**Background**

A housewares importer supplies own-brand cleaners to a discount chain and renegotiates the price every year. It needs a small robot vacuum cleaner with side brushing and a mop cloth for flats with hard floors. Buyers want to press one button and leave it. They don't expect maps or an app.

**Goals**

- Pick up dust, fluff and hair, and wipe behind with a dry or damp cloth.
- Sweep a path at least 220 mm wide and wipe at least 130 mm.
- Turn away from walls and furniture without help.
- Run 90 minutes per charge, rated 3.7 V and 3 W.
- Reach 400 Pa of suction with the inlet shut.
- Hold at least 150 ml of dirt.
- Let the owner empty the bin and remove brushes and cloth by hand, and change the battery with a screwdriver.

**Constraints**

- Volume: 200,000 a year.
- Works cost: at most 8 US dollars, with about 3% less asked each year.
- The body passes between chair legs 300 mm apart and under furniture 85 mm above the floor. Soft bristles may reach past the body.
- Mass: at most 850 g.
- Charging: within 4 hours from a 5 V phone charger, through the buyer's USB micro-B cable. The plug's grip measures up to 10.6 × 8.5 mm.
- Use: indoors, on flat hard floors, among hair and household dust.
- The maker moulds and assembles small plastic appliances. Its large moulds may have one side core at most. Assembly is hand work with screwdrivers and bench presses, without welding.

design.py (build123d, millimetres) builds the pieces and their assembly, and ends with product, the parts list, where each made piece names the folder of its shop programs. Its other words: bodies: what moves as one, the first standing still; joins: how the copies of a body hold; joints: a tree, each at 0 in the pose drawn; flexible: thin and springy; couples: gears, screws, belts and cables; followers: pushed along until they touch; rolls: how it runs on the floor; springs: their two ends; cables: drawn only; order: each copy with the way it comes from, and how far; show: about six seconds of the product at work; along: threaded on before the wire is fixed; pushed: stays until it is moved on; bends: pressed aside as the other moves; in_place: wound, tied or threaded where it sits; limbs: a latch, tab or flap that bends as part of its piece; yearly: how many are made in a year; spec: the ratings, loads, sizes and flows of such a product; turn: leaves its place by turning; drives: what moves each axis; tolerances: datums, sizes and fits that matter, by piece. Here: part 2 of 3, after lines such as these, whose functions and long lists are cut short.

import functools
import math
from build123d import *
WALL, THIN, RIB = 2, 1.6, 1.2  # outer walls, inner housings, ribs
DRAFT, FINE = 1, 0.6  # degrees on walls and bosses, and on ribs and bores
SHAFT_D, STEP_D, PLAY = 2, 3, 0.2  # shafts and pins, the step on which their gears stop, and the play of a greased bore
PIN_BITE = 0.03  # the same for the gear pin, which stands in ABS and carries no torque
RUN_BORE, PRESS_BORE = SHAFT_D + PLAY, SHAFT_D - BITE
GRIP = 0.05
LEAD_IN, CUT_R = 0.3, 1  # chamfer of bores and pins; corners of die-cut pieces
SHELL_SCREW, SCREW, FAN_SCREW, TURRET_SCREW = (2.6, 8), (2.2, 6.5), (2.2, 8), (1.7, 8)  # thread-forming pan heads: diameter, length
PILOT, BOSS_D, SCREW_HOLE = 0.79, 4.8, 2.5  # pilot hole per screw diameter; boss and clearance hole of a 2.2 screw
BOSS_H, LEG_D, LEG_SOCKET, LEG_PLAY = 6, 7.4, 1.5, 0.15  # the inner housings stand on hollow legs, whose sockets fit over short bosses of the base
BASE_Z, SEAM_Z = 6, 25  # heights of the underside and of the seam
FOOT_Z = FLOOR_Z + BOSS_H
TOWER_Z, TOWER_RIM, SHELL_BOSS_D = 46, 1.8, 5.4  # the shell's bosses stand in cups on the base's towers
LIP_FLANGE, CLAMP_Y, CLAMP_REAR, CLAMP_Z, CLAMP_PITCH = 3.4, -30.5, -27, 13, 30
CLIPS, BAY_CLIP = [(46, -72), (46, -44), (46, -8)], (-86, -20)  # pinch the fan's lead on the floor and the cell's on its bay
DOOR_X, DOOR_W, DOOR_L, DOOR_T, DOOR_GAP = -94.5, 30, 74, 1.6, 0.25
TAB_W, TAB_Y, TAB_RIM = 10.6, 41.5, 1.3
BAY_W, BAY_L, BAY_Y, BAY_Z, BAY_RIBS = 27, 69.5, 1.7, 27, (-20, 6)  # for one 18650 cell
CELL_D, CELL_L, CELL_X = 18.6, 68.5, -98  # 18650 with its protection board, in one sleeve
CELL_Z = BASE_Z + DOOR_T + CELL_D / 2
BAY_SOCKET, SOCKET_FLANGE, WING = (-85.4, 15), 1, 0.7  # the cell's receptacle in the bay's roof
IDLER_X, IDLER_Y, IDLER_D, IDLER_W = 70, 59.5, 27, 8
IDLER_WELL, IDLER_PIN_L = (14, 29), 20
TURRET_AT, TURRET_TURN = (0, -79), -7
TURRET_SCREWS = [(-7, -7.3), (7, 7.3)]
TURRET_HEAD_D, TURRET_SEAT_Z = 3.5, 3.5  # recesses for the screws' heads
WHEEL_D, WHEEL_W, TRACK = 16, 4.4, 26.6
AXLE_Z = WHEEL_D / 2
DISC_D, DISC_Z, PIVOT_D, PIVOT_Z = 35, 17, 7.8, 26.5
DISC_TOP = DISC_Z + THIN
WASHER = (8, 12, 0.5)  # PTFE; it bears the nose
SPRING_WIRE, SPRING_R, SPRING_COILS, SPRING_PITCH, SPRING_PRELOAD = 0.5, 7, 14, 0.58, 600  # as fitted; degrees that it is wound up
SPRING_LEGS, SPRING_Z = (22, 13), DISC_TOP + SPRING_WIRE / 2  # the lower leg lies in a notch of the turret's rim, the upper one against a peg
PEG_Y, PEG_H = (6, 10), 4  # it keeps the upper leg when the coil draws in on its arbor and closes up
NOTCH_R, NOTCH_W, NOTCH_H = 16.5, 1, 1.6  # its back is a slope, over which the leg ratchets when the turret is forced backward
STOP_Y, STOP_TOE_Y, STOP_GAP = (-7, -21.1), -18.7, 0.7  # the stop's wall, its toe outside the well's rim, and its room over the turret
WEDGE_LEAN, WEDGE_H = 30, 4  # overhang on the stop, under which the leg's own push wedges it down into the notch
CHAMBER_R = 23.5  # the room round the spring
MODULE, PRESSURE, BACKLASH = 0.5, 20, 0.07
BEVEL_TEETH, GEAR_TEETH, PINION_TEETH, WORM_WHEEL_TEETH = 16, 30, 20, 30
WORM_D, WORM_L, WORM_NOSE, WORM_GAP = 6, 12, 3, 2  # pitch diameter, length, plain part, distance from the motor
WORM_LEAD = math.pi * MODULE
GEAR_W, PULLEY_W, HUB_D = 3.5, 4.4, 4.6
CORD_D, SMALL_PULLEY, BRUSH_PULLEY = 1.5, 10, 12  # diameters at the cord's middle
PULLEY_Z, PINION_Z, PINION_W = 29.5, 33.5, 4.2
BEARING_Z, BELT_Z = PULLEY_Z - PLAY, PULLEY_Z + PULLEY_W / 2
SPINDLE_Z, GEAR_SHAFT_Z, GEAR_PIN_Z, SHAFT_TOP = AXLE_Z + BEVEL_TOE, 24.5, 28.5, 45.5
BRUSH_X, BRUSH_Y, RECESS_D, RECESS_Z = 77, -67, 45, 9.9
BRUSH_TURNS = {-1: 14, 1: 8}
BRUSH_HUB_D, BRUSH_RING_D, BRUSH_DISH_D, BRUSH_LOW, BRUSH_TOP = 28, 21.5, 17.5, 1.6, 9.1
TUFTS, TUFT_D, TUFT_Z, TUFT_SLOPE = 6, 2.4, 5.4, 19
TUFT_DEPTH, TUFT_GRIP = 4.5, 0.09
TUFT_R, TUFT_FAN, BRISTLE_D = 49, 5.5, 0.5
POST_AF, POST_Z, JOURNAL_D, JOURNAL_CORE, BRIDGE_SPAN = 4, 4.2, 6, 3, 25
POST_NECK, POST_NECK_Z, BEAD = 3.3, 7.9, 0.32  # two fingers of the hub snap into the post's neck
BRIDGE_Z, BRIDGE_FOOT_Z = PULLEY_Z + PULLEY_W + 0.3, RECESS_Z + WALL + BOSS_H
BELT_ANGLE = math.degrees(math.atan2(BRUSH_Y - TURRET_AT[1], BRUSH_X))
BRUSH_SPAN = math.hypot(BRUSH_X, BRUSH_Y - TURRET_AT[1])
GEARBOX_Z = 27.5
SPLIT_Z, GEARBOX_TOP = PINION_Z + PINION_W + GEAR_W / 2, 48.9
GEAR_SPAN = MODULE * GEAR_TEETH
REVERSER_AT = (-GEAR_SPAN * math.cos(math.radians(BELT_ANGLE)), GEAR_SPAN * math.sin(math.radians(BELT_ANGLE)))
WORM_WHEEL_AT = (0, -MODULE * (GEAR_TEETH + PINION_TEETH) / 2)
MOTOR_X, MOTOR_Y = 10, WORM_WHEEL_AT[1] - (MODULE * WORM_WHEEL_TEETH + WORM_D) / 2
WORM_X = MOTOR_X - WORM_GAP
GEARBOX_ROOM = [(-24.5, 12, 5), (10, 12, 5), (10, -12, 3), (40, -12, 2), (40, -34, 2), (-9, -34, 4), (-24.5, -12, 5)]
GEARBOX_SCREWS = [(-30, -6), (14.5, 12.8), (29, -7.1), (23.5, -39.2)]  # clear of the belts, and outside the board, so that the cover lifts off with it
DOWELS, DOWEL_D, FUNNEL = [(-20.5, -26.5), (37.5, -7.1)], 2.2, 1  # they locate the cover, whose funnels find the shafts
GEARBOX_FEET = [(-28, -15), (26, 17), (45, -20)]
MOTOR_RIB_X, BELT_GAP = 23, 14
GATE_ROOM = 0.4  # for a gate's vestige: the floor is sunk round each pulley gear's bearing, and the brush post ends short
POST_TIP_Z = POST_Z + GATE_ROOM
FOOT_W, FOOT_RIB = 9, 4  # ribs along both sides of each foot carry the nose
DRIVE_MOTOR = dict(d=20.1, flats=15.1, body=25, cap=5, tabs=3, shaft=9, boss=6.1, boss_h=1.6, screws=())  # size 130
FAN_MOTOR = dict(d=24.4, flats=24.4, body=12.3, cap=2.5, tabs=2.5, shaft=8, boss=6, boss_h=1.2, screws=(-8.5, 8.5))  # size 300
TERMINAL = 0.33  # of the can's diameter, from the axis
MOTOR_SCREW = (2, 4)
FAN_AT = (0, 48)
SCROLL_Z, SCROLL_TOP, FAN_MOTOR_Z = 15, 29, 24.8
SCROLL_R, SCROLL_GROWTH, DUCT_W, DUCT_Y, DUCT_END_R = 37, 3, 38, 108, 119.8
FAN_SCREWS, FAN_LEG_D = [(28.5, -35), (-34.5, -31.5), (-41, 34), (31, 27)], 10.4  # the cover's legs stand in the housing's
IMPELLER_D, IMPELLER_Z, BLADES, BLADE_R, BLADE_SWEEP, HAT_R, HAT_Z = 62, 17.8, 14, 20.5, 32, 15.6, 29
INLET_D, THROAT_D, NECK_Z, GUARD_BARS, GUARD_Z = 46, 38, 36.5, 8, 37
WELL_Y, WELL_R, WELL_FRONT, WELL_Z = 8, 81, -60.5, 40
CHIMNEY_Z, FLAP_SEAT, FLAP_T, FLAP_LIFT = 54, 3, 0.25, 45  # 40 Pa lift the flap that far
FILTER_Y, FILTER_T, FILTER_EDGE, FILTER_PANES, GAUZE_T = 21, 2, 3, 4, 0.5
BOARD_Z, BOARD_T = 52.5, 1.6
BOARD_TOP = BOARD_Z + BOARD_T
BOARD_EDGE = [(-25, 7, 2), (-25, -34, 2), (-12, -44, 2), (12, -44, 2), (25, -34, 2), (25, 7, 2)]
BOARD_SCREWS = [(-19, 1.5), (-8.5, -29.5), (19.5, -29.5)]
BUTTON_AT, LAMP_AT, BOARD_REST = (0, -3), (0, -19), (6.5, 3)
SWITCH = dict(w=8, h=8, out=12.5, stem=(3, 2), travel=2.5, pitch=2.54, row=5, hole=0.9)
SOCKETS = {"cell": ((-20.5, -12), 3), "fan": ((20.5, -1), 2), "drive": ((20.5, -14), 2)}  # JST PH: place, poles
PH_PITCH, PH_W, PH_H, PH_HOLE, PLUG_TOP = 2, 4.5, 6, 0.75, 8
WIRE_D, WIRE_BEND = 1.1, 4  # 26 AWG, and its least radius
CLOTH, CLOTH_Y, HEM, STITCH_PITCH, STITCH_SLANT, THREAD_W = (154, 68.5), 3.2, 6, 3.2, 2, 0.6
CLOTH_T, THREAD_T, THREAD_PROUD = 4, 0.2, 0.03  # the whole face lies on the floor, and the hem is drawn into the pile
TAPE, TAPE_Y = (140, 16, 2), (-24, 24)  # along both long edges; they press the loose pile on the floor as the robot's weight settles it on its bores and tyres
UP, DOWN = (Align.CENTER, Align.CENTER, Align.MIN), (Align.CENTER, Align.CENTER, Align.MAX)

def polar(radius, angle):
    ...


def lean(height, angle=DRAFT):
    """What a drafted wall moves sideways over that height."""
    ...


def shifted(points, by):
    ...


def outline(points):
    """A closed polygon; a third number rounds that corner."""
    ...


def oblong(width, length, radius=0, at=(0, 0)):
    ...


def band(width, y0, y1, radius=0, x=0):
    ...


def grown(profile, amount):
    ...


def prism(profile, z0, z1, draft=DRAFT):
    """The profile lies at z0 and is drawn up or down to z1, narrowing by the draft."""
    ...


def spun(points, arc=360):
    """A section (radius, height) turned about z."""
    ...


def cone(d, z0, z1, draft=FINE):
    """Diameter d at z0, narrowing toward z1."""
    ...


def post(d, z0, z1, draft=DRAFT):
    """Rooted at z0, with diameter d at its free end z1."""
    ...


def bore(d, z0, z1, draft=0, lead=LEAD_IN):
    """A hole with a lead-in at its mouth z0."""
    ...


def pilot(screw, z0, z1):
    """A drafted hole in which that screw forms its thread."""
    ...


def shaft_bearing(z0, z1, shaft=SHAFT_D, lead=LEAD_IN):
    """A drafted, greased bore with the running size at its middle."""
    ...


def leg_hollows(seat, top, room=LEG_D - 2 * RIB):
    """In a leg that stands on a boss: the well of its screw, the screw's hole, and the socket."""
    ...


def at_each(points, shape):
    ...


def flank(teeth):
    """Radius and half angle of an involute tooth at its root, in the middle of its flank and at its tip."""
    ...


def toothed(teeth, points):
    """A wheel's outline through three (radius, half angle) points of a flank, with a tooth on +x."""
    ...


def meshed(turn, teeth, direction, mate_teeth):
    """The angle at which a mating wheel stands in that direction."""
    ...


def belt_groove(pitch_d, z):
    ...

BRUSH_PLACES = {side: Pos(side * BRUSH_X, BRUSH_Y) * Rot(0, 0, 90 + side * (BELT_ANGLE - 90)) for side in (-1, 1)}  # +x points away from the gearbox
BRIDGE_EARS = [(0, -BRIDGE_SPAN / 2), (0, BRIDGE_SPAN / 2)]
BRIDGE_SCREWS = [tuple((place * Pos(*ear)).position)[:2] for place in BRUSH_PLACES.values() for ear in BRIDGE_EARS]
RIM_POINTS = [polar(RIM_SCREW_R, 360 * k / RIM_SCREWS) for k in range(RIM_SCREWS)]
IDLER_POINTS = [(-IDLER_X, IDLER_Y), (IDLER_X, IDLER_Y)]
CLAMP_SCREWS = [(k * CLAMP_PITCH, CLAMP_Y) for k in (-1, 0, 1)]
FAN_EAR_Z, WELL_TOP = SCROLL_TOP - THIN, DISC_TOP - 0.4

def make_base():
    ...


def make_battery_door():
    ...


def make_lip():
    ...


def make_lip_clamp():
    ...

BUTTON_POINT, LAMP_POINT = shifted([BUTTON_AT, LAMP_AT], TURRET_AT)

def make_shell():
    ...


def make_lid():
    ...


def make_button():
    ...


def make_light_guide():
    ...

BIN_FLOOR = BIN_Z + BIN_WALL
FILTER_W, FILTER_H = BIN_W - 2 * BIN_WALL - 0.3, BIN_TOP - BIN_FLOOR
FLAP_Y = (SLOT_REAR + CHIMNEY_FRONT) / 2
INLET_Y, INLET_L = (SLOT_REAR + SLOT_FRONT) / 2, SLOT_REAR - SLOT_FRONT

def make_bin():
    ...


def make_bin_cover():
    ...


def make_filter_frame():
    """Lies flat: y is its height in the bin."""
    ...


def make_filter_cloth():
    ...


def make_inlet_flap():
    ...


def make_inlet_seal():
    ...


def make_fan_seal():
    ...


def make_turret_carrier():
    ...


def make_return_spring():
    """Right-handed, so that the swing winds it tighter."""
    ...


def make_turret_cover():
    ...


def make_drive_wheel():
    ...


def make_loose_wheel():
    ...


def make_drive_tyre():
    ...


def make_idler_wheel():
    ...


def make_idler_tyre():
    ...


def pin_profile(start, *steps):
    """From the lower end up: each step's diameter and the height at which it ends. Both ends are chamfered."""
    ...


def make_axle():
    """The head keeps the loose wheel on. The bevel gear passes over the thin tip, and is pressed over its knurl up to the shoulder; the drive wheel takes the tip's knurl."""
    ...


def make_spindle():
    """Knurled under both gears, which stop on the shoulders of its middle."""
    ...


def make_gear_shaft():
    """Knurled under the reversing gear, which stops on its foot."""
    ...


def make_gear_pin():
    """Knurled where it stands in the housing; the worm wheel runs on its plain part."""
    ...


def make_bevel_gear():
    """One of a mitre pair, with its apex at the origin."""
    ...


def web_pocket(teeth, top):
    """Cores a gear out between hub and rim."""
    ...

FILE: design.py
def make_pulley_gear():
    top = PULLEY_W + GEAR_W
    with BuildPart() as gear:
        Cylinder(SMALL_PULLEY / 2 + 1, PULLEY_W, align=UP)
        add(belt_groove(SMALL_PULLEY, PULLEY_W / 2), mode=Mode.SUBTRACT)
        add(prism(toothed(GEAR_TEETH, flank(GEAR_TEETH)), PULLEY_W, top, 0))
        add([web_pocket(GEAR_TEETH, top), bore(PRESS_BORE, 0, top)], mode=Mode.SUBTRACT)
    return gear.part


def make_worm_wheel():
    top = PINION_W + GEAR_W
    with BuildPart() as wheel:
        add(prism(toothed(PINION_TEETH, flank(PINION_TEETH)), 0, PINION_W, 0))
        add(prism(toothed(WORM_WHEEL_TEETH, flank(WORM_WHEEL_TEETH)), PINION_W, top, 0))
        add([web_pocket(WORM_WHEEL_TEETH, top), bore(RUN_BORE, 0, top)], mode=Mode.SUBTRACT)
    return wheel.part


def make_worm():
    """One start, right-handed; its groove crosses +x at whole leads from z = 0."""
    root, tip = WORM_D / 2 - 1.25 * MODULE, WORM_D / 2 + MODULE
    half = lambda r: WORM_LEAD / 4 + BACKLASH / 4 + (r - WORM_D / 2) * math.tan(math.radians(PRESSURE))
    out = tip + 0.1
    with BuildPart() as groove:
        with BuildLine() as turn:
            Helix(WORM_LEAD, WORM_LEAD, WORM_D / 2)
        sweep(Plane.XZ * outline([(root, -half(root)), (out, -half(out)), (out, half(out)), (root, half(root))]), turn.wire(), is_frenet=True)
    with BuildPart() as worm:
        add(Rot(0, 0, 45) * spun([(0, 0), (root - 0.1, 0), (root - 0.1, WORM_NOSE), (tip, WORM_NOSE + 0.7), (tip, WORM_L - 0.7), (root - 0.1, WORM_L), (0, WORM_L)]))
        for k in range(1, math.ceil(WORM_L / WORM_LEAD) + 1):
            add(Pos(0, 0, k * WORM_LEAD) * groove.part, mode=Mode.SUBTRACT)
        add([bore(PRESS_BORE, 0, DRIVE_MOTOR["shaft"] - WORM_GAP), cone(RIB, 0, WORM_L, 0)], mode=Mode.SUBTRACT)  # the step stops on the shaft's end
    return worm.part


MOTOR_PLANE = Plane((MOTOR_X, MOTOR_Y, SPLIT_Z), x_dir=(0, 1, 0), z_dir=(-1, 0, 0))


def motor_section(motor, grow=0):
    with BuildSketch() as sketch:
        Circle(motor["d"] / 2 + grow)
        if motor["flats"] < motor["d"]:
            Rectangle(2 * motor["d"], motor["flats"] + 2 * grow, mode=Mode.INTERSECT)
    return sketch.sketch


def motor_cradle(root):
    """Three ribs from that height to the split: they hold the drive motor by both bearing bosses and by its flats."""
    m = DRIVE_MOTOR
    with BuildPart() as cradle:
        add(prism(band(THIN, MOTOR_Y - 11.8, MOTOR_Y + 6, x=MOTOR_X - THIN / 2), root, SPLIT_Z, FINE))
        add(prism(oblong(THIN, 23.6, at=(MOTOR_RIB_X, MOTOR_Y)), root, SPLIT_Z, FINE))
        add(prism(oblong(THIN, 9.4, at=(MOTOR_X + m["body"] + THIN / 2, MOTOR_Y)), root, SPLIT_Z, FINE))
        extrude(MOTOR_PLANE.offset(-2) * motor_section(m, 0.02), -m["body"] + 4, mode=Mode.SUBTRACT)
        with Locations(MOTOR_PLANE):
            Cylinder(m["boss"] / 2 + 0.05, 3 * m["body"], mode=Mode.SUBTRACT)
    return cradle.part


def lugs(points, d, toward):
    """Round lugs at the points, each drawn back into the outline that carries it."""
    with BuildSketch() as sketch:
        add(toward)
        edge = toward.face().outer_wire()
        for point in points:
            foot = edge.closest_points(Vector(point))[0]
            with Locations((Vector(point) + foot) / 2):
                SlotCenterToCenter((Vector(point) - foot).length, d, rotation=math.degrees(math.atan2(point[1] - foot.Y, point[0] - foot.X)))
    return sketch.sketch


def gearbox_outline(grow=0):
    return grown(outline(GEARBOX_ROOM), grow)


def spring_stop():
    """Stops the spring's lower leg at straight ahead. Its wall straddles the turret's rim and meets the whole leg, which cannot whip past it on springing back.
    A rib on its face overhangs the leg, and wedges it down after the ramp has lifted it out."""
    face, foot, reach = SPRING_R + SPRING_WIRE / 2, DISC_TOP + SPRING_WIRE, lean(WEDGE_H, WEDGE_LEAN)
    groove, roof = 0.7 + STOP_GAP, DISC_TOP + NOTCH_H + STOP_GAP
    across, up = polar(1, WEDGE_LEAN)
    with BuildPart() as stop:
        add(prism(band(reach + WALL / 2, STOP_TOE_Y, STOP_TOE_Y - RIB - 0.2, x=face + (WALL / 2 - reach) / 2), GEARBOX_Z, DISC_TOP, FINE))
        split(bisect_by=Plane((face, 0, foot), z_dir=(across, 0, up)))
        add(prism(band(WALL + 0.2, *STOP_Y, x=face + WALL / 2), GEARBOX_Z, DISC_TOP + STOP_GAP, FINE))
        add(prism(band(WALL + 0.2, STOP_TOE_Y, STOP_Y[1], x=face + WALL / 2), GEARBOX_Z, WELL_TOP - 1, FINE))
        add(spun([(NOTCH_R - groove, DISC_TOP), (NOTCH_R + groove, DISC_TOP), (NOTCH_R + groove - 0.1, roof), (NOTCH_R - groove + 0.1, roof)]), mode=Mode.SUBTRACT)
    return stop.part


def make_gearbox_housing():
    floor, wall, spigot = GEARBOX_Z + THIN, gearbox_outline(THIN), CHAMBER_R - LEG_PLAY
    against = SPRING_R + SPRING_WIRE / 2 + WALL / 2
    belt_foot, boss_x, aside = GEARBOX_FEET[1], GEARBOX_SCREWS[1][0], FOOT_W / 2 - 1
    with BuildSketch() as plate:
        add([lugs(GEARBOX_SCREWS + DOWELS, 6.6, gearbox_outline(THIN + 0.4)), lugs(GEARBOX_FEET, FOOT_W, gearbox_outline(THIN + 0.4))])
        Circle(CHAMBER_R + RIB)  # closes the spring's room
    with BuildPart() as housing:
        add(prism(wall, floor, SPLIT_Z, FINE))
        add([web(point, wall, 0, floor, SPLIT_Z - 1) for point in GEARBOX_SCREWS + DOWELS])
        add([web(point, wall, side * aside, floor, floor + FOOT_RIB) for point in GEARBOX_FEET for side in (-1, 1) if (point, side) != (belt_foot, 1)])
        add(prism(oblong(belt_foot[0] - boss_x, RIB + 0.2, at=((belt_foot[0] + boss_x) / 2, belt_foot[1] - aside)), floor, floor + FOOT_RIB, FINE))  # beside the long belt, the rib runs to a screw's boss
        add(prism(gearbox_outline(), SPLIT_Z, floor, FINE), mode=Mode.SUBTRACT)
        for angle, middle in ((BELT_ANGLE, 10), (180 - BELT_ANGLE, GEAR_SPAN + 10)):  # gaps for the belts
            add(Rot(0, 0, angle) * prism(oblong(9, BELT_GAP, at=(middle + 0.5, 0)), SPLIT_Z, floor), mode=Mode.SUBTRACT)
        add([prism(oblong(8, 2, at=(MOTOR_X + 31, MOTOR_Y + side * TERMINAL * DRIVE_MOTOR["d"])), SPLIT_Z, SPLIT_Z - 2.5, 0) for side in (-1, 1)], mode=Mode.SUBTRACT)  # motor's leads
        add(prism(plate.sketch, GEARBOX_Z, floor))
        add(at_each([(0, 0), REVERSER_AT], cone(SMALL_PULLEY, floor, floor - GATE_ROOM)), mode=Mode.SUBTRACT)
        add([motor_cradle(floor), *at_each([(0, 0), REVERSER_AT], post(BOSS_D + 1, floor - GATE_ROOM, BEARING_Z)), Pos(*WORM_WHEEL_AT) * post(BOSS_D, floor, PINION_Z - 0.1), *at_each(GEARBOX_SCREWS, post(BOSS_D, floor, SPLIT_Z))])
        add(at_each(DOWELS, post(DOWEL_D + 0.8, floor, SPLIT_Z)) + at_each(DOWELS, spun(pin_profile(SPLIT_Z - 1, (DOWEL_D, SPLIT_Z + 3)))))
        add([post(WASHER[1], GEARBOX_Z, DISC_TOP + WASHER[2], FINE), Pos(*REVERSER_AT) * post(STEP_D + 2.8, GEARBOX_Z, GEAR_SHAFT_Z - RIB)])  # the turret's bearing, which is the spring's arbor
        add(spun([(spigot - RIB, GEARBOX_Z), (spigot, GEARBOX_Z), (spigot - 0.05, GEARBOX_Z - 1.6), (spigot - 0.4, GEARBOX_Z - 2), (spigot - RIB + 0.05, GEARBOX_Z - 2)]))
        add(Rot(0, 0, TURRET_TURN) * prism(band(WALL, *PEG_Y, x=against), GEARBOX_Z, GEARBOX_Z - PEG_H, FINE))  # peg for the spring's upper leg
        add(spring_stop())
        add(at_each(GEARBOX_FEET, post(LEG_D, GEARBOX_Z, FOOT_Z - LEG_SOCKET)))
        add([bore(PIVOT_D + 0.35, DISC_TOP + WASHER[2], PIVOT_Z, FINE), shaft_bearing(BEARING_Z, PIVOT_Z, STEP_D)], mode=Mode.SUBTRACT)  # the spindle's own bearing keeps the belt's pull off the turret
        add([Pos(*REVERSER_AT) * shaft_bearing(BEARING_Z, GEAR_SHAFT_Z, STEP_D), Pos(*WORM_WHEEL_AT) * bore(SHAFT_D - PIN_BITE, PINION_Z - 0.1, GEAR_PIN_Z)], mode=Mode.SUBTRACT)
        add(at_each(GEARBOX_SCREWS, pilot(SCREW, SPLIT_Z, floor)) + [hole for shape in leg_hollows(FOOT_Z, floor) for hole in at_each(GEARBOX_FEET, shape)], mode=Mode.SUBTRACT)
    return housing.part


def web(point, wall, aside, z0, z1):
    """A rib from beside that point into the wall."""
    way = wall.face().outer_wire().closest_points(Vector(point))[0] - Vector(point)
    length = way.length + 3
    return Pos(point) * Rot(0, 0, math.degrees(math.atan2(way.Y, way.X))) * prism(oblong(length, RIB + 0.2, at=(length / 2, aside)), z0, z1, FINE)


def make_gearbox_cover():
    roof, wall = GEARBOX_TOP - THIN, gearbox_outline(THIN)
    bearings = [(at, PULLEY_Z + PULLEY_W + GEAR_W + PLAY, FUNNEL) for at in ((0, 0), REVERSER_AT)] + [(WORM_WHEEL_AT, PINION_Z + PINION_W + GEAR_W + PLAY, LEAD_IN)]  # place, lower end, lead-in
    with BuildPart() as cover:
        add(prism(lugs(GEARBOX_SCREWS + DOWELS, 5.6, wall), SPLIT_Z, SPLIT_Z + THIN, 0))
        add(prism(wall, SPLIT_Z + THIN, GEARBOX_TOP))
        add(prism(gearbox_outline(), SPLIT_Z, roof), mode=Mode.SUBTRACT)
        add([motor_cradle(roof), *(Pos(*at) * post(BOSS_D + lead - LEAD_IN, roof, end) for at, end, lead in bearings), *at_each(BOARD_SCREWS, post(BOSS_D, GEARBOX_TOP, BOARD_Z))])
        add(Pos(*BOARD_REST) * post(2.6, GEARBOX_TOP, BOARD_Z))  # takes the push on the button
        add([Pos(*at) * shaft_bearing(end, roof, lead=lead) for at, end, lead in bearings], mode=Mode.SUBTRACT)
        add(at_each(BOARD_SCREWS, pilot(SCREW, BOARD_Z, roof)) + at_each(GEARBOX_SCREWS, cone(SCREW_HOLE, SPLIT_Z, SPLIT_Z + THIN, 0)), mode=Mode.SUBTRACT)
        add(Pos(*DOWELS[0]) * bore(DOWEL_D + LEG_PLAY, SPLIT_Z, SPLIT_Z + THIN), mode=Mode.SUBTRACT)
        with BuildSketch(Plane.XY.offset(SPLIT_Z)):  # the second dowel stands in a slot that points to the first
            with Locations(DOWELS[1]):
                SlotCenterToCenter(0.5, DOWEL_D + LEG_PLAY, rotation=math.degrees(math.atan2(DOWELS[1][1] - DOWELS[0][1], DOWELS[1][0] - DOWELS[0][0])))
        extrude(amount=THIN, mode=Mode.SUBTRACT)
    return cover.part


# ---------------------------------------------------------------- side brushes


TUFT_PLANE = Plane((BRUSH_HUB_D / 2, 0, TUFT_Z), x_dir=(0, 1, 0), z_dir=(math.cos(math.radians(TUFT_SLOPE)), 0, -math.sin(math.radians(TUFT_SLOPE))))


def hexagon(across_flats):
    with BuildSketch() as sketch:
        RegularPolygon(across_flats / 2, 6, major_radius=False)
    return sketch.sketch


def make_brush_pulley():
    top, r, neck = PULLEY_Z + PULLEY_W, BRUSH_PULLEY / 2, POST_NECK / 2
    with BuildPart() as pulley:
        add(prism(hexagon(POST_AF), BRUSH_TOP, POST_TIP_Z, FINE))
        add(spun([(0, POST_TIP_Z), (neck - 0.1, POST_TIP_Z), (neck + 0.8, POST_TIP_Z + 1.2), (neck + 0.8, POST_NECK_Z - 0.9), (neck, POST_NECK_Z), (neck, BRUSH_TOP), (0, BRUSH_TOP)]), mode=Mode.INTERSECT)
        add([cone(JOURNAL_D, PULLEY_Z, BRUSH_TOP), cone(2 * r + 2, PULLEY_Z, top, 0)])
        add([belt_groove(BRUSH_PULLEY, BELT_Z), bore(JOURNAL_CORE, top, BRUSH_TOP + RIB, FINE)], mode=Mode.SUBTRACT)
    return pulley.part


def make_brush_cover():
    """Bridges a side brush's pulley, and is its upper bearing."""
    r = BRUSH_PULLEY / 2 + 1.8
    with BuildPart() as cover:
        with BuildSketch(Plane.XY.offset(BRIDGE_Z)):
            Circle(r + RIB + 0.4)
            SlotCenterToCenter(BRIDGE_SPAN, LEG_D + 1, rotation=90)
        extrude(amount=THIN)
        add(Rot(0, 0, -55) * spun([(r, BRIDGE_Z), (r + RIB, BRIDGE_Z), (r + RIB - 0.05, BRIDGE_Z - 3), (r + 0.05, BRIDGE_Z - 3)], 110))  # keeps the belt in its groove
        add(spun([(0, BRIDGE_Z), (JOURNAL_CORE / 2 - 0.12, BRIDGE_Z), (JOURNAL_CORE / 2 - 0.17, BRIDGE_Z - 4), (JOURNAL_CORE / 2 - 0.5, BRIDGE_Z - 4.4), (0, BRIDGE_Z - 4.4)]))  # the pulley's upper journal
        with Locations(*BRIDGE_EARS):
            add(post(LEG_D, BRIDGE_Z, BRIDGE_FOOT_Z - LEG_SOCKET))
            add(leg_hollows(BRIDGE_FOOT_Z, BRIDGE_Z + THIN), mode=Mode.SUBTRACT)
    return cover.part


def brush_hub_blank():
    """As moulded: a dished cap with a hexagon socket, and a rib for each tuft."""
    r, ring, dish = BRUSH_HUB_D / 2, BRUSH_RING_D / 2, BRUSH_DISH_D / 2
    dish_z, brim_z, flat = BRUSH_LOW + 0.8, BRUSH_LOW + 1.4, POST_AF / 2 + 0.03
    with BuildPart() as hub:
        add(spun([(0, dish_z + 0.4), (1.2, dish_z + 0.4), (1.6, dish_z), (dish - 1, dish_z, 1), (dish, BRUSH_LOW, 0.6), (ring - 0.6, BRUSH_LOW, 0.8), (ring + 0.3, brim_z), (r - 0.1, brim_z, 0.7), (r, BRUSH_TOP),
                  (r - 1.4, BRUSH_TOP), (r - 1.5, brim_z + 1.4), (ring - 0.5, brim_z + 1.4), (ring - 1, POST_Z - 0.2), (0, POST_Z - 0.2)]))
        add(post(POST_AF + 2.8, POST_Z - 0.2, BRUSH_TOP))
        with PolarLocations(r - 3.4, TUFTS):
            add(prism(oblong(5.4, TUFT_D + 1.6), POST_Z - 0.3, BRUSH_TOP))
        add(prism(hexagon(POST_AF + 0.1), BRUSH_TOP, POST_Z - 0.2, FINE), mode=Mode.SUBTRACT)
        for side in (-1, 1):  # beads, each on a finger between two slits
            bead = [(flat + 0.1, POST_NECK_Z - 0.45), (flat - BEAD, POST_NECK_Z - 0.05), (flat - BEAD, BRUSH_TOP - 0.6), (flat + 0.1, BRUSH_TOP)]
            extrude(Plane.YZ * outline([(side * y, z) for y, z in bead]), 0.9, both=True)
        add([Rot(0, 0, angle) * prism(oblong(POST_AF + 5, 1.1), BRUSH_TOP, POST_Z - 0.2, FINE) for angle in (60, 120)], mode=Mode.SUBTRACT)
    return hub.part


def make_brush_hub():
    with BuildPart() as hub:
        add(brush_hub_blank())
        with PolarLocations(0, TUFTS):
            add(TUFT_PLANE * cone(TUFT_D, 1, -TUFT_DEPTH, 0), mode=Mode.SUBTRACT)
    return hub.part


def make_tuft():
    """Nylon filaments that fan out from the hub and bend along the floor."""
    roots = sorted([polar(0.88, 40 * k + 12) for k in range(9)] + [polar(0.33, 120 * k + 50) for k in range(3)])
    with BuildPart() as tuft:
        add(TUFT_PLANE * cone(TUFT_D + TUFT_GRIP, 2, -TUFT_DEPTH, 0))
        bristles = []
        for k, (across, up) in enumerate(roots):
            start = TUFT_PLANE.from_local_coords((across, up, 1.7))
            way = Vector(polar(1, TUFT_FAN * (2 * k / (len(roots) - 1) - 1)))
            reach, low = TUFT_R - start.X - 0.9 * (k % 3), BRISTLE_D / 2 + 0.02 + 0.1 * (up + 0.88)
            run, drop = 0.8 * reach, start.Z - low
            bend = (run**2 + drop**2) / (2 * drop)
            foot = Vector(start.X, start.Y, low) + way * run
            arc = Edge.make_three_point_arc(start, foot, foot + way * (reach - run) + Vector(0, 0, (reach - run) ** 2 / (2 * bend)))
            bristles.append(Solid.sweep(Face(Wire.make_circle(BRISTLE_D / 2, Plane(start, z_dir=arc % 0))), arc))
        add(bristles)
    return tuft.part


def belt(span):
    slope = math.asin((SMALL_PULLEY - BRUSH_PULLEY) / 2 / span)
    r1, r2 = SMALL_PULLEY / 2, BRUSH_PULLEY / 2
    top1, top2 = (r1 * math.sin(slope), r1 * math.cos(slope)), (span + r2 * math.sin(slope), r2 * math.cos(slope))
    with BuildPart() as cord:
        with BuildLine() as middle:
            Line(top1, top2)
            ThreePointArc(top2, (span + r2, 0), (top2[0], -top2[1]))
            Line((top2[0], -top2[1]), (top1[0], -top1[1]))
            ThreePointArc((top1[0], -top1[1]), (-r1, 0), top1)
        with BuildSketch(Plane(origin=(*top1, 0), z_dir=(math.cos(slope), -math.sin(slope), 0))):
            Circle(CORD_D / 2)
        sweep(path=middle.wire())
    return cord.part


def make_long_belt():
    return belt(BRUSH_SPAN)


def make_short_belt():
    return belt(BRUSH_SPAN - GEAR_SPAN)


# ---------------------------------------------------------------- fan


def scroll_outline(grow=0):
    """A spiral of two arcs that widens clockwise from its tongue, and a duct to the rear vents."""
    g, half = SCROLL_GROWTH, DUCT_W / 2
    tongue = shifted([polar(SCROLL_R, 108)], (0, -g))[0]
    leave = shifted([polar(SCROLL_R + 2 * g, 158)], (0, g))[0]
    duct_y, end_y = DUCT_Y - FAN_AT[1], math.sqrt(DUCT_END_R**2 - half**2) - FAN_AT[1]
    with BuildSketch() as sketch:
        with BuildLine():
            ThreePointArc(tongue, (SCROLL_R, -g), (0, -SCROLL_R - g))
            ThreePointArc((0, -SCROLL_R - g), (-SCROLL_R - 2 * g, g), leave)
            Line(leave, (-half, end_y))
            ThreePointArc((-half, end_y), (0, DUCT_END_R - FAN_AT[1]), (half, end_y))
            Polyline((half, end_y), (half, duct_y - 4), (tongue[0], tongue[1] + 6), tongue)
        make_face()
        for corner in (tongue, (tongue[0], tongue[1] + 6), (-half, end_y), (half, end_y), (half, duct_y - 4)):
            fillet(sketch.vertices().sort_by_distance((*corner, 0))[0], 2.2)
    return grown(sketch.sketch, grow)


def scroll_flange():
    return lugs(FAN_SCREWS, FAN_LEG_D + 1, scroll_outline(THIN))


def make_fan_housing():
    floor, m = SCROLL_Z + THIN, FAN_MOTOR
    with BuildPart() as housing:
        add(prism(scroll_flange(), FAN_EAR_Z, SCROLL_TOP, 0))
        add(prism(scroll_outline(THIN), FAN_EAR_Z, SCROLL_Z))
        add(at_each(FAN_SCREWS, post(FAN_LEG_D, FAN_EAR_Z, FOOT_Z - LEG_SOCKET)))
        add(prism(scroll_outline(), SCROLL_TOP, floor), mode=Mode.SUBTRACT)
        add(spun([(0, floor), (m["d"] / 2 + 2, floor), (m["d"] / 2 + 1.8, FAN_MOTOR_Z + THIN, 1.5), (0, FAN_MOTOR_Z + THIN)]))  # cup over the motor
        add(bore(m["d"] + 0.7, SCROLL_Z, FAN_MOTOR_Z, DRAFT), mode=Mode.SUBTRACT)
        add([cone(m["boss"] + 0.1, FAN_MOTOR_Z, FAN_MOTOR_Z + THIN, 0), *at_each([(x, 0) for x in m["screws"]], cone(MOTOR_SCREW[0] + 0.3, FAN_MOTOR_Z, FAN_MOTOR_Z + THIN, 0))], mode=Mode.SUBTRACT)
        add(prism(outline([(x, y - FAN_AT[1], 1) for x, y in ((-DUCT_W / 2 - 0.5, DUCT_Y + 0.5), (DUCT_W / 2 - 0.7, DUCT_Y + 0.5), (DUCT_W / 2 - 0.7, DUCT_END_R - 2.2), (-DUCT_W / 2 + 2, DUCT_END_R - 2.2))]), SCROLL_Z, floor, 0), mode=Mode.SUBTRACT)  # outlet
        with Locations(*FAN_SCREWS):
            add(leg_hollows(FOOT_Z, SCROLL_TOP, LEG_D + LEG_PLAY), mode=Mode.SUBTRACT)
    return housing.part


def make_fan_cover():
    top = SCROLL_TOP + THIN
    inlet, throat = INLET_D / 2, THROAT_D / 2
    with BuildPart() as cover:
        add(prism(scroll_flange(), SCROLL_TOP, top, 0))
        add(spun([(0, top), (inlet + 1, top), (throat + THIN + 0.1, NECK_Z + 0.6), (throat + THIN, WELL_Z), (0, WELL_Z)]))
        add(spun([(0, SCROLL_TOP), (inlet, SCROLL_TOP), (throat + 0.1, NECK_Z), (throat, GUARD_Z), (throat + 0.05, WELL_Z), (0, WELL_Z)]), mode=Mode.SUBTRACT)
        with BuildSketch(Plane.XY.offset(GUARD_Z)):  # finger guard
            Circle(4.5)
            with PolarLocations(0, GUARD_BARS // 2, angular_range=180):
                Rectangle(THROAT_D + THIN, THIN)
        extrude(amount=WELL_Z - GUARD_Z - 0.2)
        with Locations(*FAN_SCREWS):
            add(post(LEG_D, SCROLL_TOP, FOOT_Z + THIN))
            add(leg_hollows(FOOT_Z + THIN, top)[:2], mode=Mode.SUBTRACT)
    return cover.part


def impeller_section(down=0):
    """The upper face of back plate and hat, from the rim inward, lowered by down."""
    return [(IMPELLER_D / 2, IMPELLER_Z + RIB - down), (HAT_R + RIB + 0.6 - down, IMPELLER_Z + RIB - down), (HAT_R + RIB - down, HAT_Z - 2 - down / 2), (HAT_R - 2 - down / 2, HAT_Z + RIB - down), (0, HAT_Z + RIB - down)]


def make_impeller():
    hub_z, hub_top = FAN_MOTOR_Z + THIN + 0.6, FAN_MOTOR_Z + FAN_MOTOR["shaft"]
    with BuildSketch() as blade:  # curved backward for clockwise running
        with BuildLine() as middle:
            ThreePointArc(polar(BLADE_R + 0.7, 0), polar((BLADE_R + IMPELLER_D / 2) / 2, BLADE_SWEEP * 0.56), polar(IMPELLER_D / 2 - 1, BLADE_SWEEP))
        SlotArc(middle.edge(), RIB + 0.1)
    with BuildPart() as impeller:
        add(spun(impeller_section() + impeller_section(RIB)[::-1]))
        add([post(HUB_D + 0.6, HAT_Z, hub_z), post(HUB_D + 0.6, HAT_Z + RIB, hub_top + RIB)])  # its closed end stops on the shaft
        with PolarLocations(0, BLADES):
            add(prism(blade.sketch, IMPELLER_Z + RIB, SCROLL_TOP - 1))
        add(bore(PRESS_BORE, hub_z, hub_top), mode=Mode.SUBTRACT)
    return impeller.part


# ---------------------------------------------------------------- electrics


def motor_body(m):
    with BuildPart() as motor:
        extrude(motor_section(m), m["cap"] - m["body"])
        fillet(motor.faces().sort_by(Axis.Z)[-1].edges(), 0.9)
        extrude(Pos(0, 0, m["cap"] - m["body"]) * motor_section(m, -0.5), -m["cap"])
        Cylinder(m["boss"] / 2, m["boss_h"], align=UP)
        Cylinder(SHAFT_D / 2 + 0.02, 2 * m["boss_h"] + 2, mode=Mode.SUBTRACT)
        with Locations((0, 0, -m["body"])):
            Cylinder(m["boss"] / 2, m["tabs"] / 2, align=DOWN)
            with GridLocations(2 * TERMINAL * m["d"], 1, 2, 1):
                Box(0.4, m["d"] / 10, m["tabs"], align=DOWN)
        for x in m["screws"]:
            with Locations((x, 0, 0)):
                Cylinder(MOTOR_SCREW[0] / 2, 6, mode=Mode.SUBTRACT)
    return motor.part


def motor_shaft(m):
    with BuildPart() as shaft:
        add(cone(SHAFT_D, -m["boss_h"] - 0.9, m["shaft"], 0))
        chamfer(shaft.edges().group_by(Axis.Z)[-1], 0.2)
    return shaft.part


def make_drive_motor():
    return motor_body(DRIVE_MOTOR)


def make_drive_motor_shaft():
    return motor_shaft(DRIVE_MOTOR)


def make_fan_motor():
    return motor_body(FAN_MOTOR)


def make_fan_motor_shaft():
    return motor_shaft(FAN_MOTOR)


def make_cell():
    with BuildPart() as cell:
        Cylinder(CELL_D / 2, CELL_L)
        fillet(cell.edges().filter_by(GeomType.CIRCLE), 1)
    return cell.part


def socket_length(poles):
    return PH_PITCH * poles + 1.9


def poles_of(poles, at=(0, 0)):
    return [(at[0], at[1] + (k - (poles - 1) / 2) * PH_PITCH) for k in range(poles)]


def switch_pins():
    return [(BUTTON_AT[0] + k * SWITCH["pitch"], BUTTON_AT[1] + side * SWITCH["row"] / 2) for side in (-1, 1) for k in (-1, 0, 1)]


def make_board():
    with BuildPart() as board:
        with BuildSketch():
            add(outline(BOARD_EDGE))
            for points, d in ((BOARD_SCREWS, SCREW_HOLE), (switch_pins(), SWITCH["hole"]), *((poles_of(poles, at), PH_HOLE) for at, poles in SOCKETS.values())):
                with Locations(*points):
                    Circle(d / 2, mode=Mode.SUBTRACT)
        extrude(amount=BOARD_T)
    return board.part


def plug_nose(poles, grip=0):
    """The part of a JST PH plug that enters its socket, with the key on one side."""
    with BuildPart() as nose:
        with Locations((0, 0, 1.5)):
            Box(PH_W - 1.2 + grip, socket_length(poles) - 1.2 + grip, PH_H - 1.5, align=UP)
            with Locations((PH_W / 2 - 0.5, 0, 0)):
                Box(1, 1.2, PH_H - 1.5, align=UP)
    return nose.part


def socket(poles, pins=True):
    with BuildPart() as body:
        Box(PH_W, socket_length(poles), PH_H, align=UP)
        add(plug_nose(poles), mode=Mode.SUBTRACT)
        with Locations(*poles_of(poles)):
            Box(0.5, 0.5, 3.4, align=DOWN) if pins else Cylinder(WIRE_D / 2, 1, align=DOWN)
    return body.part


def plug(poles):
    with BuildPart() as body:
        add(plug_nose(poles, GRIP))
        with Locations((0, 0, PH_H)):
            Box(PH_W - 0.6, socket_length(poles), PLUG_TOP - PH_H, align=UP)
    return body.part


def make_motor_socket():
    return socket(2)


def make_cell_socket():
    return socket(3)

def make_bay_socket():
    """Its flange takes the plug's push, and two spring wings behind the panel its pull."""
    end, panel = socket_length(3) / 2, PH_H - SOCKET_FLANGE - THIN - 0.2
    with BuildPart() as receptacle:
        add(socket(3, pins=False))
        add(prism(oblong(PH_W + 2 * SOCKET_FLANGE, 2 * (end + SOCKET_FLANGE)), PH_H, PH_H - SOCKET_FLANGE, 0))
        add(plug_nose(3), mode=Mode.SUBTRACT)
        for side in (-1, 1):
            extrude(Plane.YZ * outline([(side * end, 0.4), (side * (end + WING), panel), (side * end, panel)]), 1, both=True)
    return receptacle.part


def make_motor_plug():
    return plug(2)


def make_cell_plug():
    return plug(3)


def make_switch():
    s = SWITCH
    with BuildPart() as body:
        Box(s["w"], s["w"], s["h"], align=UP)
        chamfer(body.faces().sort_by(Axis.Z)[-1].edges(), 0.3)
        with Locations((0, 0, s["h"])):
            Box(s["stem"][0] + 0.2, s["stem"][1] + 0.2, 3, mode=Mode.SUBTRACT)
        with Locations((0, 0, s["h"] - 0.7)):
            Box(s["stem"][0] + 1.2, s["stem"][1] + 1.2, s["travel"] + 1.1, align=DOWN, mode=Mode.SUBTRACT)
        with GridLocations(s["pitch"], s["row"], 3, 2):
            Box(0.6, 0.3, 3.5, align=DOWN)
    return body.part


def make_switch_stem():
    s = SWITCH
    with BuildPart() as stem:
        with Locations((0, 0, s["h"] - 1.75)):
            Box(s["stem"][0] + 1, s["stem"][1] + 1, 1, align=UP)
            Box(*s["stem"], s["out"] - s["h"] + 1.75, align=UP)
        chamfer(stem.faces().sort_by(Axis.Z)[-1].edges(), 0.3)
    return stem.part


# ---------------------------------------------------------------- mop and standard parts


def make_cloth():
    with BuildPart() as cloth:
        extrude(oblong(*CLOTH, CUT_R), CLOTH_T)
    return cloth.part


def make_overlock():
    """The thread that hems the cloth: a line at the edge, the needle's line, and slanted stitches between them."""
    depth = HEM - 2 * THREAD_W
    gap = outline([(x + side * STITCH_SLANT / 2, side * depth / 2) for side, ends in ((-1, (-1, 1)), (1, (1, -1))) for x in (e * (STITCH_PITCH - THREAD_W) / 2 for e in ends)])
    with BuildPart() as thread:
        with BuildSketch():
            Rectangle(*CLOTH)
            Rectangle(CLOTH[0] - 2 * HEM, CLOTH[1] - 2 * HEM, mode=Mode.SUBTRACT)
            for turn, along, across in ((0, CLOTH[0] - 2, CLOTH[1]), (90, CLOTH[1] - 2 * HEM, CLOTH[0])):
                with PolarLocations((across - HEM) / 2, 2, start_angle=turn + 90):
                    with GridLocations(1, STITCH_PITCH, 1, int((along - STITCH_SLANT) / STITCH_PITCH)):
                        add(gap, rotation=90, mode=Mode.SUBTRACT)
        extrude(amount=-THREAD_T)
    return thread.part


def make_hook_tape():
    with BuildPart() as tape:
        Box(*TAPE, align=DOWN)
    return tape.part


def make_thrust_washer():
    with BuildPart() as washer:
        Cylinder(WASHER[1] / 2, WASHER[2], align=UP)
        Hole(WASHER[0] / 2)
    return washer.part


def make_pin():
    return spun(pin_profile(0, (SHAFT_D, IDLER_PIN_L)))


def screw(d, length, head_d=None, head_h=None, pointed=True):
    """A pan head with a cross recess."""
    head_d, head_h = head_d or 1.9 * d, head_h or 0.83 * d
    tip = [(0.1 * d, -length), (d / 2, 0.8 * d - length)] if pointed else [(d / 2, -length)]
    with BuildPart() as part:
        add(spun([(0, -length), *tip, (d / 2, 0), (head_d / 2, 0), (head_d / 2, head_h, 0.45 * head_h), (0, head_h)]))
        for plane in (Plane.XZ, Plane.YZ):
            extrude(plane * outline([(-0.55 * d, head_h), (-0.15 * d, 0.25 * head_h), (0.15 * d, 0.25 * head_h), (0.55 * d, head_h)]), 0.11 * d, both=True, mode=Mode.SUBTRACT)
    return part.part


def make_shell_screw():
    return screw(*SHELL_SCREW)


def make_screw():
    return screw(*SCREW)


def make_fan_screw():
    return screw(*FAN_SCREW)


def make_turret_screw():
    return screw(*TURRET_SCREW)


def make_motor_screw():
    return screw(*MOTOR_SCREW, 4, 1.6, pointed=False)


# ---------------------------------------------------------------- places

FLIP = Rot(180, 0, 0)
GEARBOX, FAN = Pos(*TURRET_AT), Pos(*FAN_AT)
TURRET = GEARBOX * Rot(0, 0, TURRET_TURN)
AXLE = TURRET * Pos(0, 0, AXLE_Z) * Rot(0, 90, 0)  # its z runs toward the drive wheel
SPRING = TURRET * Pos(0, 0, SPRING_Z)
DRIVE_MOTOR_PLACE = GEARBOX * MOTOR_PLANE.location
REVERSER_TURN = meshed(0, GEAR_TEETH, 180 - BELT_ANGLE, GEAR_TEETH)
WORM_WHEEL_TURN = meshed(0, GEAR_TEETH, -90, PINION_TEETH)
TOOTH_OFFSET = math.radians((WORM_WHEEL_TURN + 90) % (360 / WORM_WHEEL_TEETH)) * MODULE * WORM_WHEEL_TEETH / 2
WORM_PLACE = DRIVE_MOTOR_PLACE * Pos(0, 0, MOTOR_X - WORM_X) * Rot(0, 0, (TOOTH_OFFSET - WORM_X) / WORM_LEAD * 360)
BRUSHES = [Pos(side * BRUSH_X, BRUSH_Y) * Rot(0, 0, turn) for side, turn in BRUSH_TURNS.items()]  # right, left
IDLERS = [Pos(x, y, IDLER_D / 2) * Rot(0, 90, 0) for x, y in IDLER_POINTS]
FILTER = Pos(0, FILTER_Y + FILTER_T / 2, BIN_FLOOR) * Rot(90, 0, 0)
MOP = Pos(0, CLOTH_Y)
BAY_SOCKET_Z = BAY_Z + PH_H - SOCKET_FLANGE
BAY_SOCKET_PLACE = Pos(*BAY_SOCKET, BAY_SOCKET_Z) * FLIP
SOCKET_PLACES = {name: GEARBOX * Pos(*at, BOARD_TOP) for name, (at, poles) in SOCKETS.items()}
SCREW_PLACES = {
    "clamp": [Pos(x, y, CLAMP_Z + THIN) for x, y in CLAMP_SCREWS],
    "feet": [GEARBOX * Pos(x, y, FOOT_Z + THIN) for x, y in GEARBOX_FEET],
    "gearbox": [GEARBOX * Pos(x, y, SPLIT_Z + THIN) for x, y in GEARBOX_SCREWS],
    "brushes": [Pos(x, y, BRIDGE_FOOT_Z + THIN) for x, y in BRIDGE_SCREWS],
    "board": [GEARBOX * Pos(x, y, BOARD_TOP) for x, y in BOARD_SCREWS],
    "door": [Pos(DOOR_X, TAB_Y, BASE_Z + 0.3) * FLIP],
}

if __name__ == "__main__":
    bevel_gear, pulley_gear, drive_tyre, idler_wheel, idler_tyre = make_bevel_gear(), make_pulley_gear(), make_drive_tyre(), make_idler_wheel(), make_idler_tyre()
    brush_pulley, brush_cover, brush_hub, tuft, hook_tape, pin = make_brush_pulley(), make_brush_cover(), make_brush_hub(), make_tuft(), make_hook_tape(), make_pin()
    motor_socket, motor_plug, cell_plug = make_motor_socket(), make_motor_plug(), make_cell_plug()
    small_screw, shell_screw, fan_screw, turret_screw, motor_screw = make_screw(), make_shell_screw(), make_fan_screw(), make_turret_screw(), make_motor_screw()
    assembly = Compound(children=[
        make_base(),  # Base-1
        make_shell(),  # Shell-1
        make_lid(),  # Lid-1
        make_battery_door(),  # Battery door-1
        make_lip(),  # Lip-1
        make_lip_clamp(),  # Lip clamp-1
        make_bin(),  # Bin-1
        make_bin_cover(),  # Bin cover-1
        FILTER * make_filter_frame(),  # Filter frame-1
        FILTER * Pos(0, FILTER_H / 2, FILTER_T) * make_filter_cloth(),  # Filter cloth-1
        Pos(0, FLAP_Y, CHIMNEY_Z) * make_inlet_flap(),  # Inlet flap-1
        Pos(0, INLET_Y, WELL_Z) * make_inlet_seal(),  # Inlet seal-1
        FAN * Pos(0, 0, WELL_Z) * make_fan_seal(),  # Fan seal-1
        TURRET * make_turret_carrier(),  # Turret carrier-1
        TURRET * make_turret_cover(),  # Turret cover-1
        *[TURRET * Pos(x, y, TURRET_SEAT_Z) * FLIP * turret_screw for x, y in TURRET_SCREWS],  # Turret screw
        GEARBOX * Pos(0, 0, DISC_TOP) * make_thrust_washer(),  # Thrust washer-1
        SPRING * make_return_spring(),  # Return spring-1
        AXLE * make_axle(),  # Axle-1
        AXLE * Pos(0, 0, TRACK / 2) * make_drive_wheel(),  # Drive wheel-1
        AXLE * Pos(0, 0, -TRACK / 2) * make_loose_wheel(),  # Loose wheel-1
        *[AXLE * Pos(0, 0, side * TRACK / 2) * drive_tyre for side in (1, -1)],  # Drive tyre
        TURRET * Pos(0, 0, AXLE_Z) * bevel_gear,  # Bevel gear-1
        AXLE * Rot(0, 0, 180 / BEVEL_TEETH) * bevel_gear,  # Bevel gear-2
        GEARBOX * make_spindle(),  # Spindle-1
        GEARBOX * make_gearbox_housing(),  # Gearbox housing-1
        GEARBOX * make_gearbox_cover(),  # Gearbox cover-1
        GEARBOX * Pos(0, 0, PULLEY_Z) * pulley_gear,  # Pulley gear-1
        GEARBOX * Pos(*REVERSER_AT, PULLEY_Z) * Rot(0, 0, REVERSER_TURN) * pulley_gear,  # Pulley gear-2
        GEARBOX * Pos(*REVERSER_AT) * make_gear_shaft(),  # Gear shaft-1
        GEARBOX * Pos(*WORM_WHEEL_AT, PINION_Z) * Rot(0, 0, WORM_WHEEL_TURN) * make_worm_wheel(),  # Worm wheel-1
        WORM_PLACE * make_worm(),  # Worm-1
        DRIVE_MOTOR_PLACE * make_drive_motor(),  # Drive motor-1
        DRIVE_MOTOR_PLACE * make_drive_motor_shaft(),  # Drive motor shaft-1
        GEARBOX * Rot(0, 0, BELT_ANGLE) * Pos(0, 0, BELT_Z) * make_long_belt(),  # Long belt-1
        GEARBOX * Pos(*REVERSER_AT, BELT_Z) * Rot(0, 0, 180 - BELT_ANGLE) * make_short_belt(),  # Short belt-1
        *[place * brush_pulley for place in BRUSHES],  # Brush pulley
        *[place * brush_cover for place in BRUSH_PLACES.values()],  # Brush cover
        *[place * brush_hub for place in BRUSHES],  # Brush hub
        *[place * Rot(0, 0, 360 * k / TUFTS) * tuft for place in BRUSHES for k in range(TUFTS)],  # Tuft
        *[place * idler_wheel for place in IDLERS],  # Idler wheel
        *[place * idler_tyre for place in IDLERS],  # Idler tyre
        *[place * Pos(0, 0, -IDLER_PIN_L / 2) * pin for place in IDLERS],  # Pin
        GEARBOX * Pos(*WORM_WHEEL_AT) * make_gear_pin(),  # Gear pin-1
        FAN * make_fan_housing(),  # Fan housing-1
        FAN * make_fan_cover(),  # Fan cover-1
        FAN * make_impeller(),  # Impeller-1
        FAN * Pos(0, 0, FAN_MOTOR_Z) * make_fan_motor(),  # Fan motor-1
        FAN * Pos(0, 0, FAN_MOTOR_Z) * make_fan_motor_shaft(),  # Fan motor shaft-1
        *[FAN * Pos(x, 0, FAN_MOTOR_Z + THIN) * motor_screw for x in FAN_MOTOR["screws"]],  # Motor screw
        *[FAN * Pos(x, y, FOOT_Z + 2 * THIN) * fan_screw for x, y in FAN_SCREWS],  # Fan screw
        GEARBOX * Pos(0, 0, BOARD_Z) * make_board(),  # Board-1
        Pos(*BUTTON_POINT, BOARD_TOP) * make_switch(),  # Switch-1
        Pos(*BUTTON_POINT, BOARD_TOP) * make_switch_stem(),  # Switch stem-1
        Pos(*BUTTON_POINT) * make_button(),  # Button-1
        Pos(*LAMP_POINT) * make_light_guide(),  # Light guide-1
        *[SOCKET_PLACES[name] * motor_socket for name in ("drive", "fan")],  # Motor socket
        *[SOCKET_PLACES[name] * motor_plug for name in ("drive", "fan")],  # Motor plug
        SOCKET_PLACES["cell"] * make_cell_socket(),  # Cell socket-1
        BAY_SOCKET_PLACE * make_bay_socket(),  # Bay socket-1
        *[place * cell_plug for place in (SOCKET_PLACES["cell"], BAY_SOCKET_PLACE)],  # Cell plug
        Pos(CELL_X, BAY_Y, CELL_Z) * Rot(90, 0, 0) * make_cell(),  # Cell-1
        *[Pos(0, CLOTH_Y + y, BASE_Z) * hook_tape for y in TAPE_Y],  # Hook tape
        MOP * make_cloth(),  # Cloth-1
        MOP * Pos(0, 0, THREAD_T - THREAD_PROUD) * make_overlock(),  # Overlock thread-1
        *[place * small_screw for places in SCREW_PLACES.values() for place in places],  # Screw
        *[Pos(x, y, TOWER_Z - WALL) * FLIP * shell_screw for x, y in RIM_POINTS],  # Shell screw
    ])


# ---------------------------------------------------------------- product


def point(place, *at):
    return [round(v, 3) for v in (place * Pos(*at or (0, 0, 0))).position]


def copies(name, last, first=1):
    return [f"{name}-{k}" for k in range(first, last + 1)]


def screws(group):
    before = sum(len(SCREW_PLACES[name]) for name in list(SCREW_PLACES)[: list(SCREW_PLACES).index(group)])
    return copies("Screw", before + len(SCREW_PLACES[group]), before + 1)


def made(name, material, finish, **more):
    return {name: {"folder": name.lower().replace(" ", "_"), "material": material, "finish": finish, **more}}


def hinge(name, on, at, axis):
    return {"name": name, "type": "hinge", "on": on, "moves": name, "at": at, "axis": axis}


def put(names, way=None, travel=60):
    return {"put": [names] if isinstance(names, str) else names, **({"from": way, "travel": travel} if way else {})}


def wire(colour, corners):
    """One core, straight between these corners and bent round each."""
    corners = [Vector(corner) for corner in corners]
    ways = [(b - a).normalized() for a, b in zip(corners, corners[1:])]
    stops = [(corners[0], ways[0])]
    for corner, before, after in zip(corners[1:], ways, ways[1:]):
        reach = WIRE_BEND * math.tan(math.radians(before.get_angle(after) / 2))
        stops += [(corner - before * reach, before), (corner + after * reach, after)]
    stops.append((corners[-1], ways[-1]))
    return {"d": WIRE_D, "finish": f"{colour} plastic", "through": [["chassis", [round(v, 2) for v in at], [round(v, 3) for v in way]] for at, way in stops]}


def from_plug(name, pole):
    """A core's first corners: straight up out of its plug on the board, then out over the board's edge."""
    (x, _), poles = SOCKETS[name]
    _, y = poles_of(poles)[pole]
    over = PLUG_TOP + WIRE_BEND + 1
    return [point(SOCKET_PLACES[name], aside, y, z) for aside, z in ((0, PLUG_TOP), (0, over), (math.copysign(12, x), over))]


def drive_lead(pole):
    """Enters the gearbox through a notch under the cover."""
    x, y, z = point(DRIVE_MOTOR_PLACE, (2 * pole - 1) * TERMINAL * DRIVE_MOTOR["d"], 0, -DRIVE_MOTOR["body"] - DRIVE_MOTOR["tabs"])
    return [*from_plug("drive", pole), (x + 9, y, BOARD_Z), (x + 9, y, z - 0.7), (x, y, z - 0.7)]


def fan_lead(pole):
    """Drops to the floor ahead of the belt, and passes under it in the clips."""
    side = 2 * pole - 1
    end_x, end_y, z = point(FAN, side * TERMINAL * FAN_MOTOR["d"], -FAN_MOTOR["d"] / 20, FAN_MOTOR_Z - FAN_MOTOR["body"] - FAN_MOTOR["tabs"] + 0.6)
    x, drop_y = CLIPS[0][0] + side * WIRE_D / 2, CLIPS[0][1] - 14
    return [*from_plug("fan", pole), (x, drop_y, BOARD_Z), (x, drop_y, z), (x, CLIPS[-1][1] + 23 + side, z), (end_x, end_y - 10, z), (end_x, end_y, z)]


def cell_lead(pole):
    x, y = poles_of(3, BAY_SOCKET)[pole]
    aside, over = WIRE_D * (pole - 1), BAY_SOCKET_Z + 6 + 1.3 * pole
    clip_x, clip_y, clip_z = BAY_CLIP[0] + aside, BAY_CLIP[1], BAY_Z + THIN + 3
    return [*from_plug("cell", pole), (-60 + aside, -62 + aside, WELL_Z), (clip_x, clip_y - 14, clip_z), (clip_x, clip_y + 10, clip_z), (x, y - 10, over), (x, y, over), (x, y, BAY_SOCKET_Z + 1)]


def cell_tail(pole):
    """Long enough to plug in with the cell out of its bay; it then lies along the cell."""
    x, y = poles_of(3, BAY_SOCKET)[pole]
    drop = 4 + 1.3 * pole
    low = CELL_Z - drop
    return [(x, y, BAY_SOCKET_Z - PLUG_TOP), (x, y, low), (x, BAY_RIBS[0] - 4, low), (CELL_X + math.sqrt((CELL_D / 2) ** 2 - drop**2), BAY_RIBS[0] - 10, low)]


X, Z, BELOW = [1, 0, 0], [0, 0, 1], [0, 0, -1]
AXLE_WAY = [round(v, 4) for v in (*polar(1, TURRET_TURN), 0)]
AXLE_BACK = [-v for v in AXLE_WAY]
BLACK, GLOSS, WHITE = "black plastic", "#08080c plastic", "white plastic"
DRIVE_MOTOR_NAME, FAN_MOTOR_NAME = "small brushed DC motor 130, 3.7 V, 13000 rpm, knurled shaft, lead soldered on", "small brushed DC motor 300, fast winding, 3.7 V, 10000 rpm, 1.2 W, knurled shaft, lead soldered on"
BOARD_NAME = "control board to drawing, soldered, with PCB momentary push switch 8 x 8, non-locking, and JST PH sockets B2B-PH-K and B3B-PH-K, 2 A"
BRUSH_NAME = f"side brush to drawing, PP hub with {TUFTS} stapled tufts of nylon filament, 2.4 x 40"
MOP_NAME = "mop cloth to drawing, {} x {}, hemmed with an overlock seam".format(*CLOTH)
MOTOR_RATED, MOTOR_STALL, MOTOR_RPM, GEAR_EFFICIENCY = 0.0007, 0.0031, 9500, 0.4  # the 130 motor behind its fuse and shunt: N m, N m, under load; worm and spur stages
DRIVEN_BY = ["Drive motor-1", "Drive motor shaft-1"]
SWING = 15  # degrees that lid and door tip before their tongues come free


product = {
    "name": "Robot vacuum cleaner with side brushes and mop",
    "yearly": 200000,
    "pieces": {
        **made("Base", "ABS", GLOSS), **made("Shell", "ABS", GLOSS), **made("Lid", "ABS", GLOSS), **made("Battery door", "ABS", GLOSS),
        **made("Button", "ABS", "dark grey plastic"), **made("Light guide", "PC", "clear"),
        **made("Lip", "rubber", "black rubber"), **made("Lip clamp", "ABS", BLACK),
        **made("Bin", "ABS", "clear"), **made("Bin cover", "ABS", "clear"), **made("Filter frame", "ABS", "grey plastic"), **made("Filter cloth", "fabric", "white fabric"),
        **made("Inlet flap", "rubber", "black rubber"), **made("Inlet seal", "foam", "dark grey foam"), **made("Fan seal", "foam", "dark grey foam"),
        **made("Turret carrier", "acetal (POM)", "#5c5854 plastic"), **made("Turret cover", "ABS", GLOSS),
        **made("Drive wheel", "acetal (POM)", BLACK), **made("Loose wheel", "acetal (POM)", BLACK), **made("Drive tyre", "TPE", "#34343c rubber"),
        **made("Idler wheel", "acetal (POM)", BLACK), **made("Idler tyre", "TPE", "#2c2c32 rubber"),
        **made("Axle", "cold-heading steel C10C", "nickel"), **made("Spindle", "cold-heading steel C10C", "nickel"), **made("Gear shaft", "cold-heading steel C10C", "nickel"),
        **made("Gear pin", "cold-heading steel C10C", "nickel"), **made("Return spring", "spring steel", "steel", flexible=True),
        **made("Bevel gear", "acetal (POM)", WHITE), **made("Pulley gear", "acetal (POM)", WHITE), **made("Worm wheel", "PA6", "#e8e0c8 plastic"), **made("Worm", "acetal (POM)", WHITE),
        **made("Gearbox housing", "ABS", BLACK), **made("Gearbox cover", "ABS", BLACK),
        **made("Brush pulley", "acetal (POM)", WHITE), **made("Brush cover", "ABS", BLACK),
        **made("Fan housing", "ABS", BLACK), **made("Fan cover", "ABS", BLACK), **made("Impeller", "PP", "#d8d8dc plastic"),
        "Brush hub": {"bought": BRUSH_NAME, "material": "PP", "finish": GLOSS, "grams": 1.87},
        "Tuft": {"bought": BRUSH_NAME, "material": "PA6", "finish": BLACK, "flexible": True, "grams": 0.15},
        "Cloth": {"bought": MOP_NAME, "material": "fabric", "finish": "#08a5cc fabric", "grams": 21.1},
        "Overlock thread": {"bought": MOP_NAME, "material": "fabric", "finish": "#d8f0f8 fabric", "grams": 0.3},
        "Board": {"bought": BOARD_NAME, "material": "FR4", "finish": "green", "grams": 7.3},
        "Hook tape": {"bought": "self-adhesive nylon hook tape 16 x 140", "material": "fabric", "finish": "black fabric", "grams": 1},
        "Drive motor": {"bought": DRIVE_MOTOR_NAME, "material": "steel", "finish": "zinc steel", "grams": 16.6},
        "Drive motor shaft": {"bought": DRIVE_MOTOR_NAME, "material": "steel", "finish": "steel", "grams": 0.27},
        "Fan motor": {"bought": FAN_MOTOR_NAME, "material": "steel", "finish": "zinc steel", "grams": 21.6,
                      "threads": [{"male": False, "d": MOTOR_SCREW[0], "pitch": 0.4, "from": [x, 0, 0], "to": [x, 0, -3]} for x in FAN_MOTOR["screws"]]},
        "Fan motor shaft": {"bought": FAN_MOTOR_NAME, "material": "steel", "finish": "steel", "grams": 0.24},
        "Long belt": {"bought": "round drive belt 1.5 mm, endless, 180 long", "material": "polyurethane", "finish": "green", "grams": 0.38, "flexible": True},
        "Short belt": {"bought": "round drive belt 1.5 mm, endless, 150 long", "material": "polyurethane", "finish": "green", "grams": 0.32, "flexible": True},
        "Cell": {"bought": "protected lithium-ion cell 18650, 3.7 V 1500 mAh, with 3 A protection board, thermistor and 3-core lead", "material": "steel", "finish": "#8a5cb0 plastic", "grams": 42},
        "Switch": {"bought": BOARD_NAME, "material": "pa66", "finish": BLACK, "grams": 0.84},
        "Switch stem": {"bought": BOARD_NAME, "material": "pom", "finish": WHITE, "grams": 0.11},
        "Motor socket": {"bought": BOARD_NAME, "material": "pa66", "finish": WHITE, "grams": 0.2},
        "Cell socket": {"bought": BOARD_NAME, "material": "pa66", "finish": WHITE, "grams": 0.3},
        "Bay socket": {"bought": "wire-to-wire receptacle for JST PH, with panel wings, 3 poles, 2 A, supplied on its lead", "material": "pa66", "finish": WHITE, "grams": 0.3},
        "Motor plug": {"bought": "JST PH plug PHR-2, 2 poles, 2 A, supplied on its lead", "material": "pa66", "finish": WHITE, "grams": 0.15},
        "Cell plug": {"bought": "JST PH plug PHR-3, 3 poles, 2 A, supplied on its lead", "material": "pa66", "finish": WHITE, "grams": 0.2},
        "Thrust washer": {"bought": "PTFE flat washer {} x {} x {}".format(*WASHER), "material": "PTFE", "finish": WHITE, "grams": 0.07},
        "Pin": {"bought": f"ISO2338 {SHAFT_D}x{IDLER_PIN_L}"},
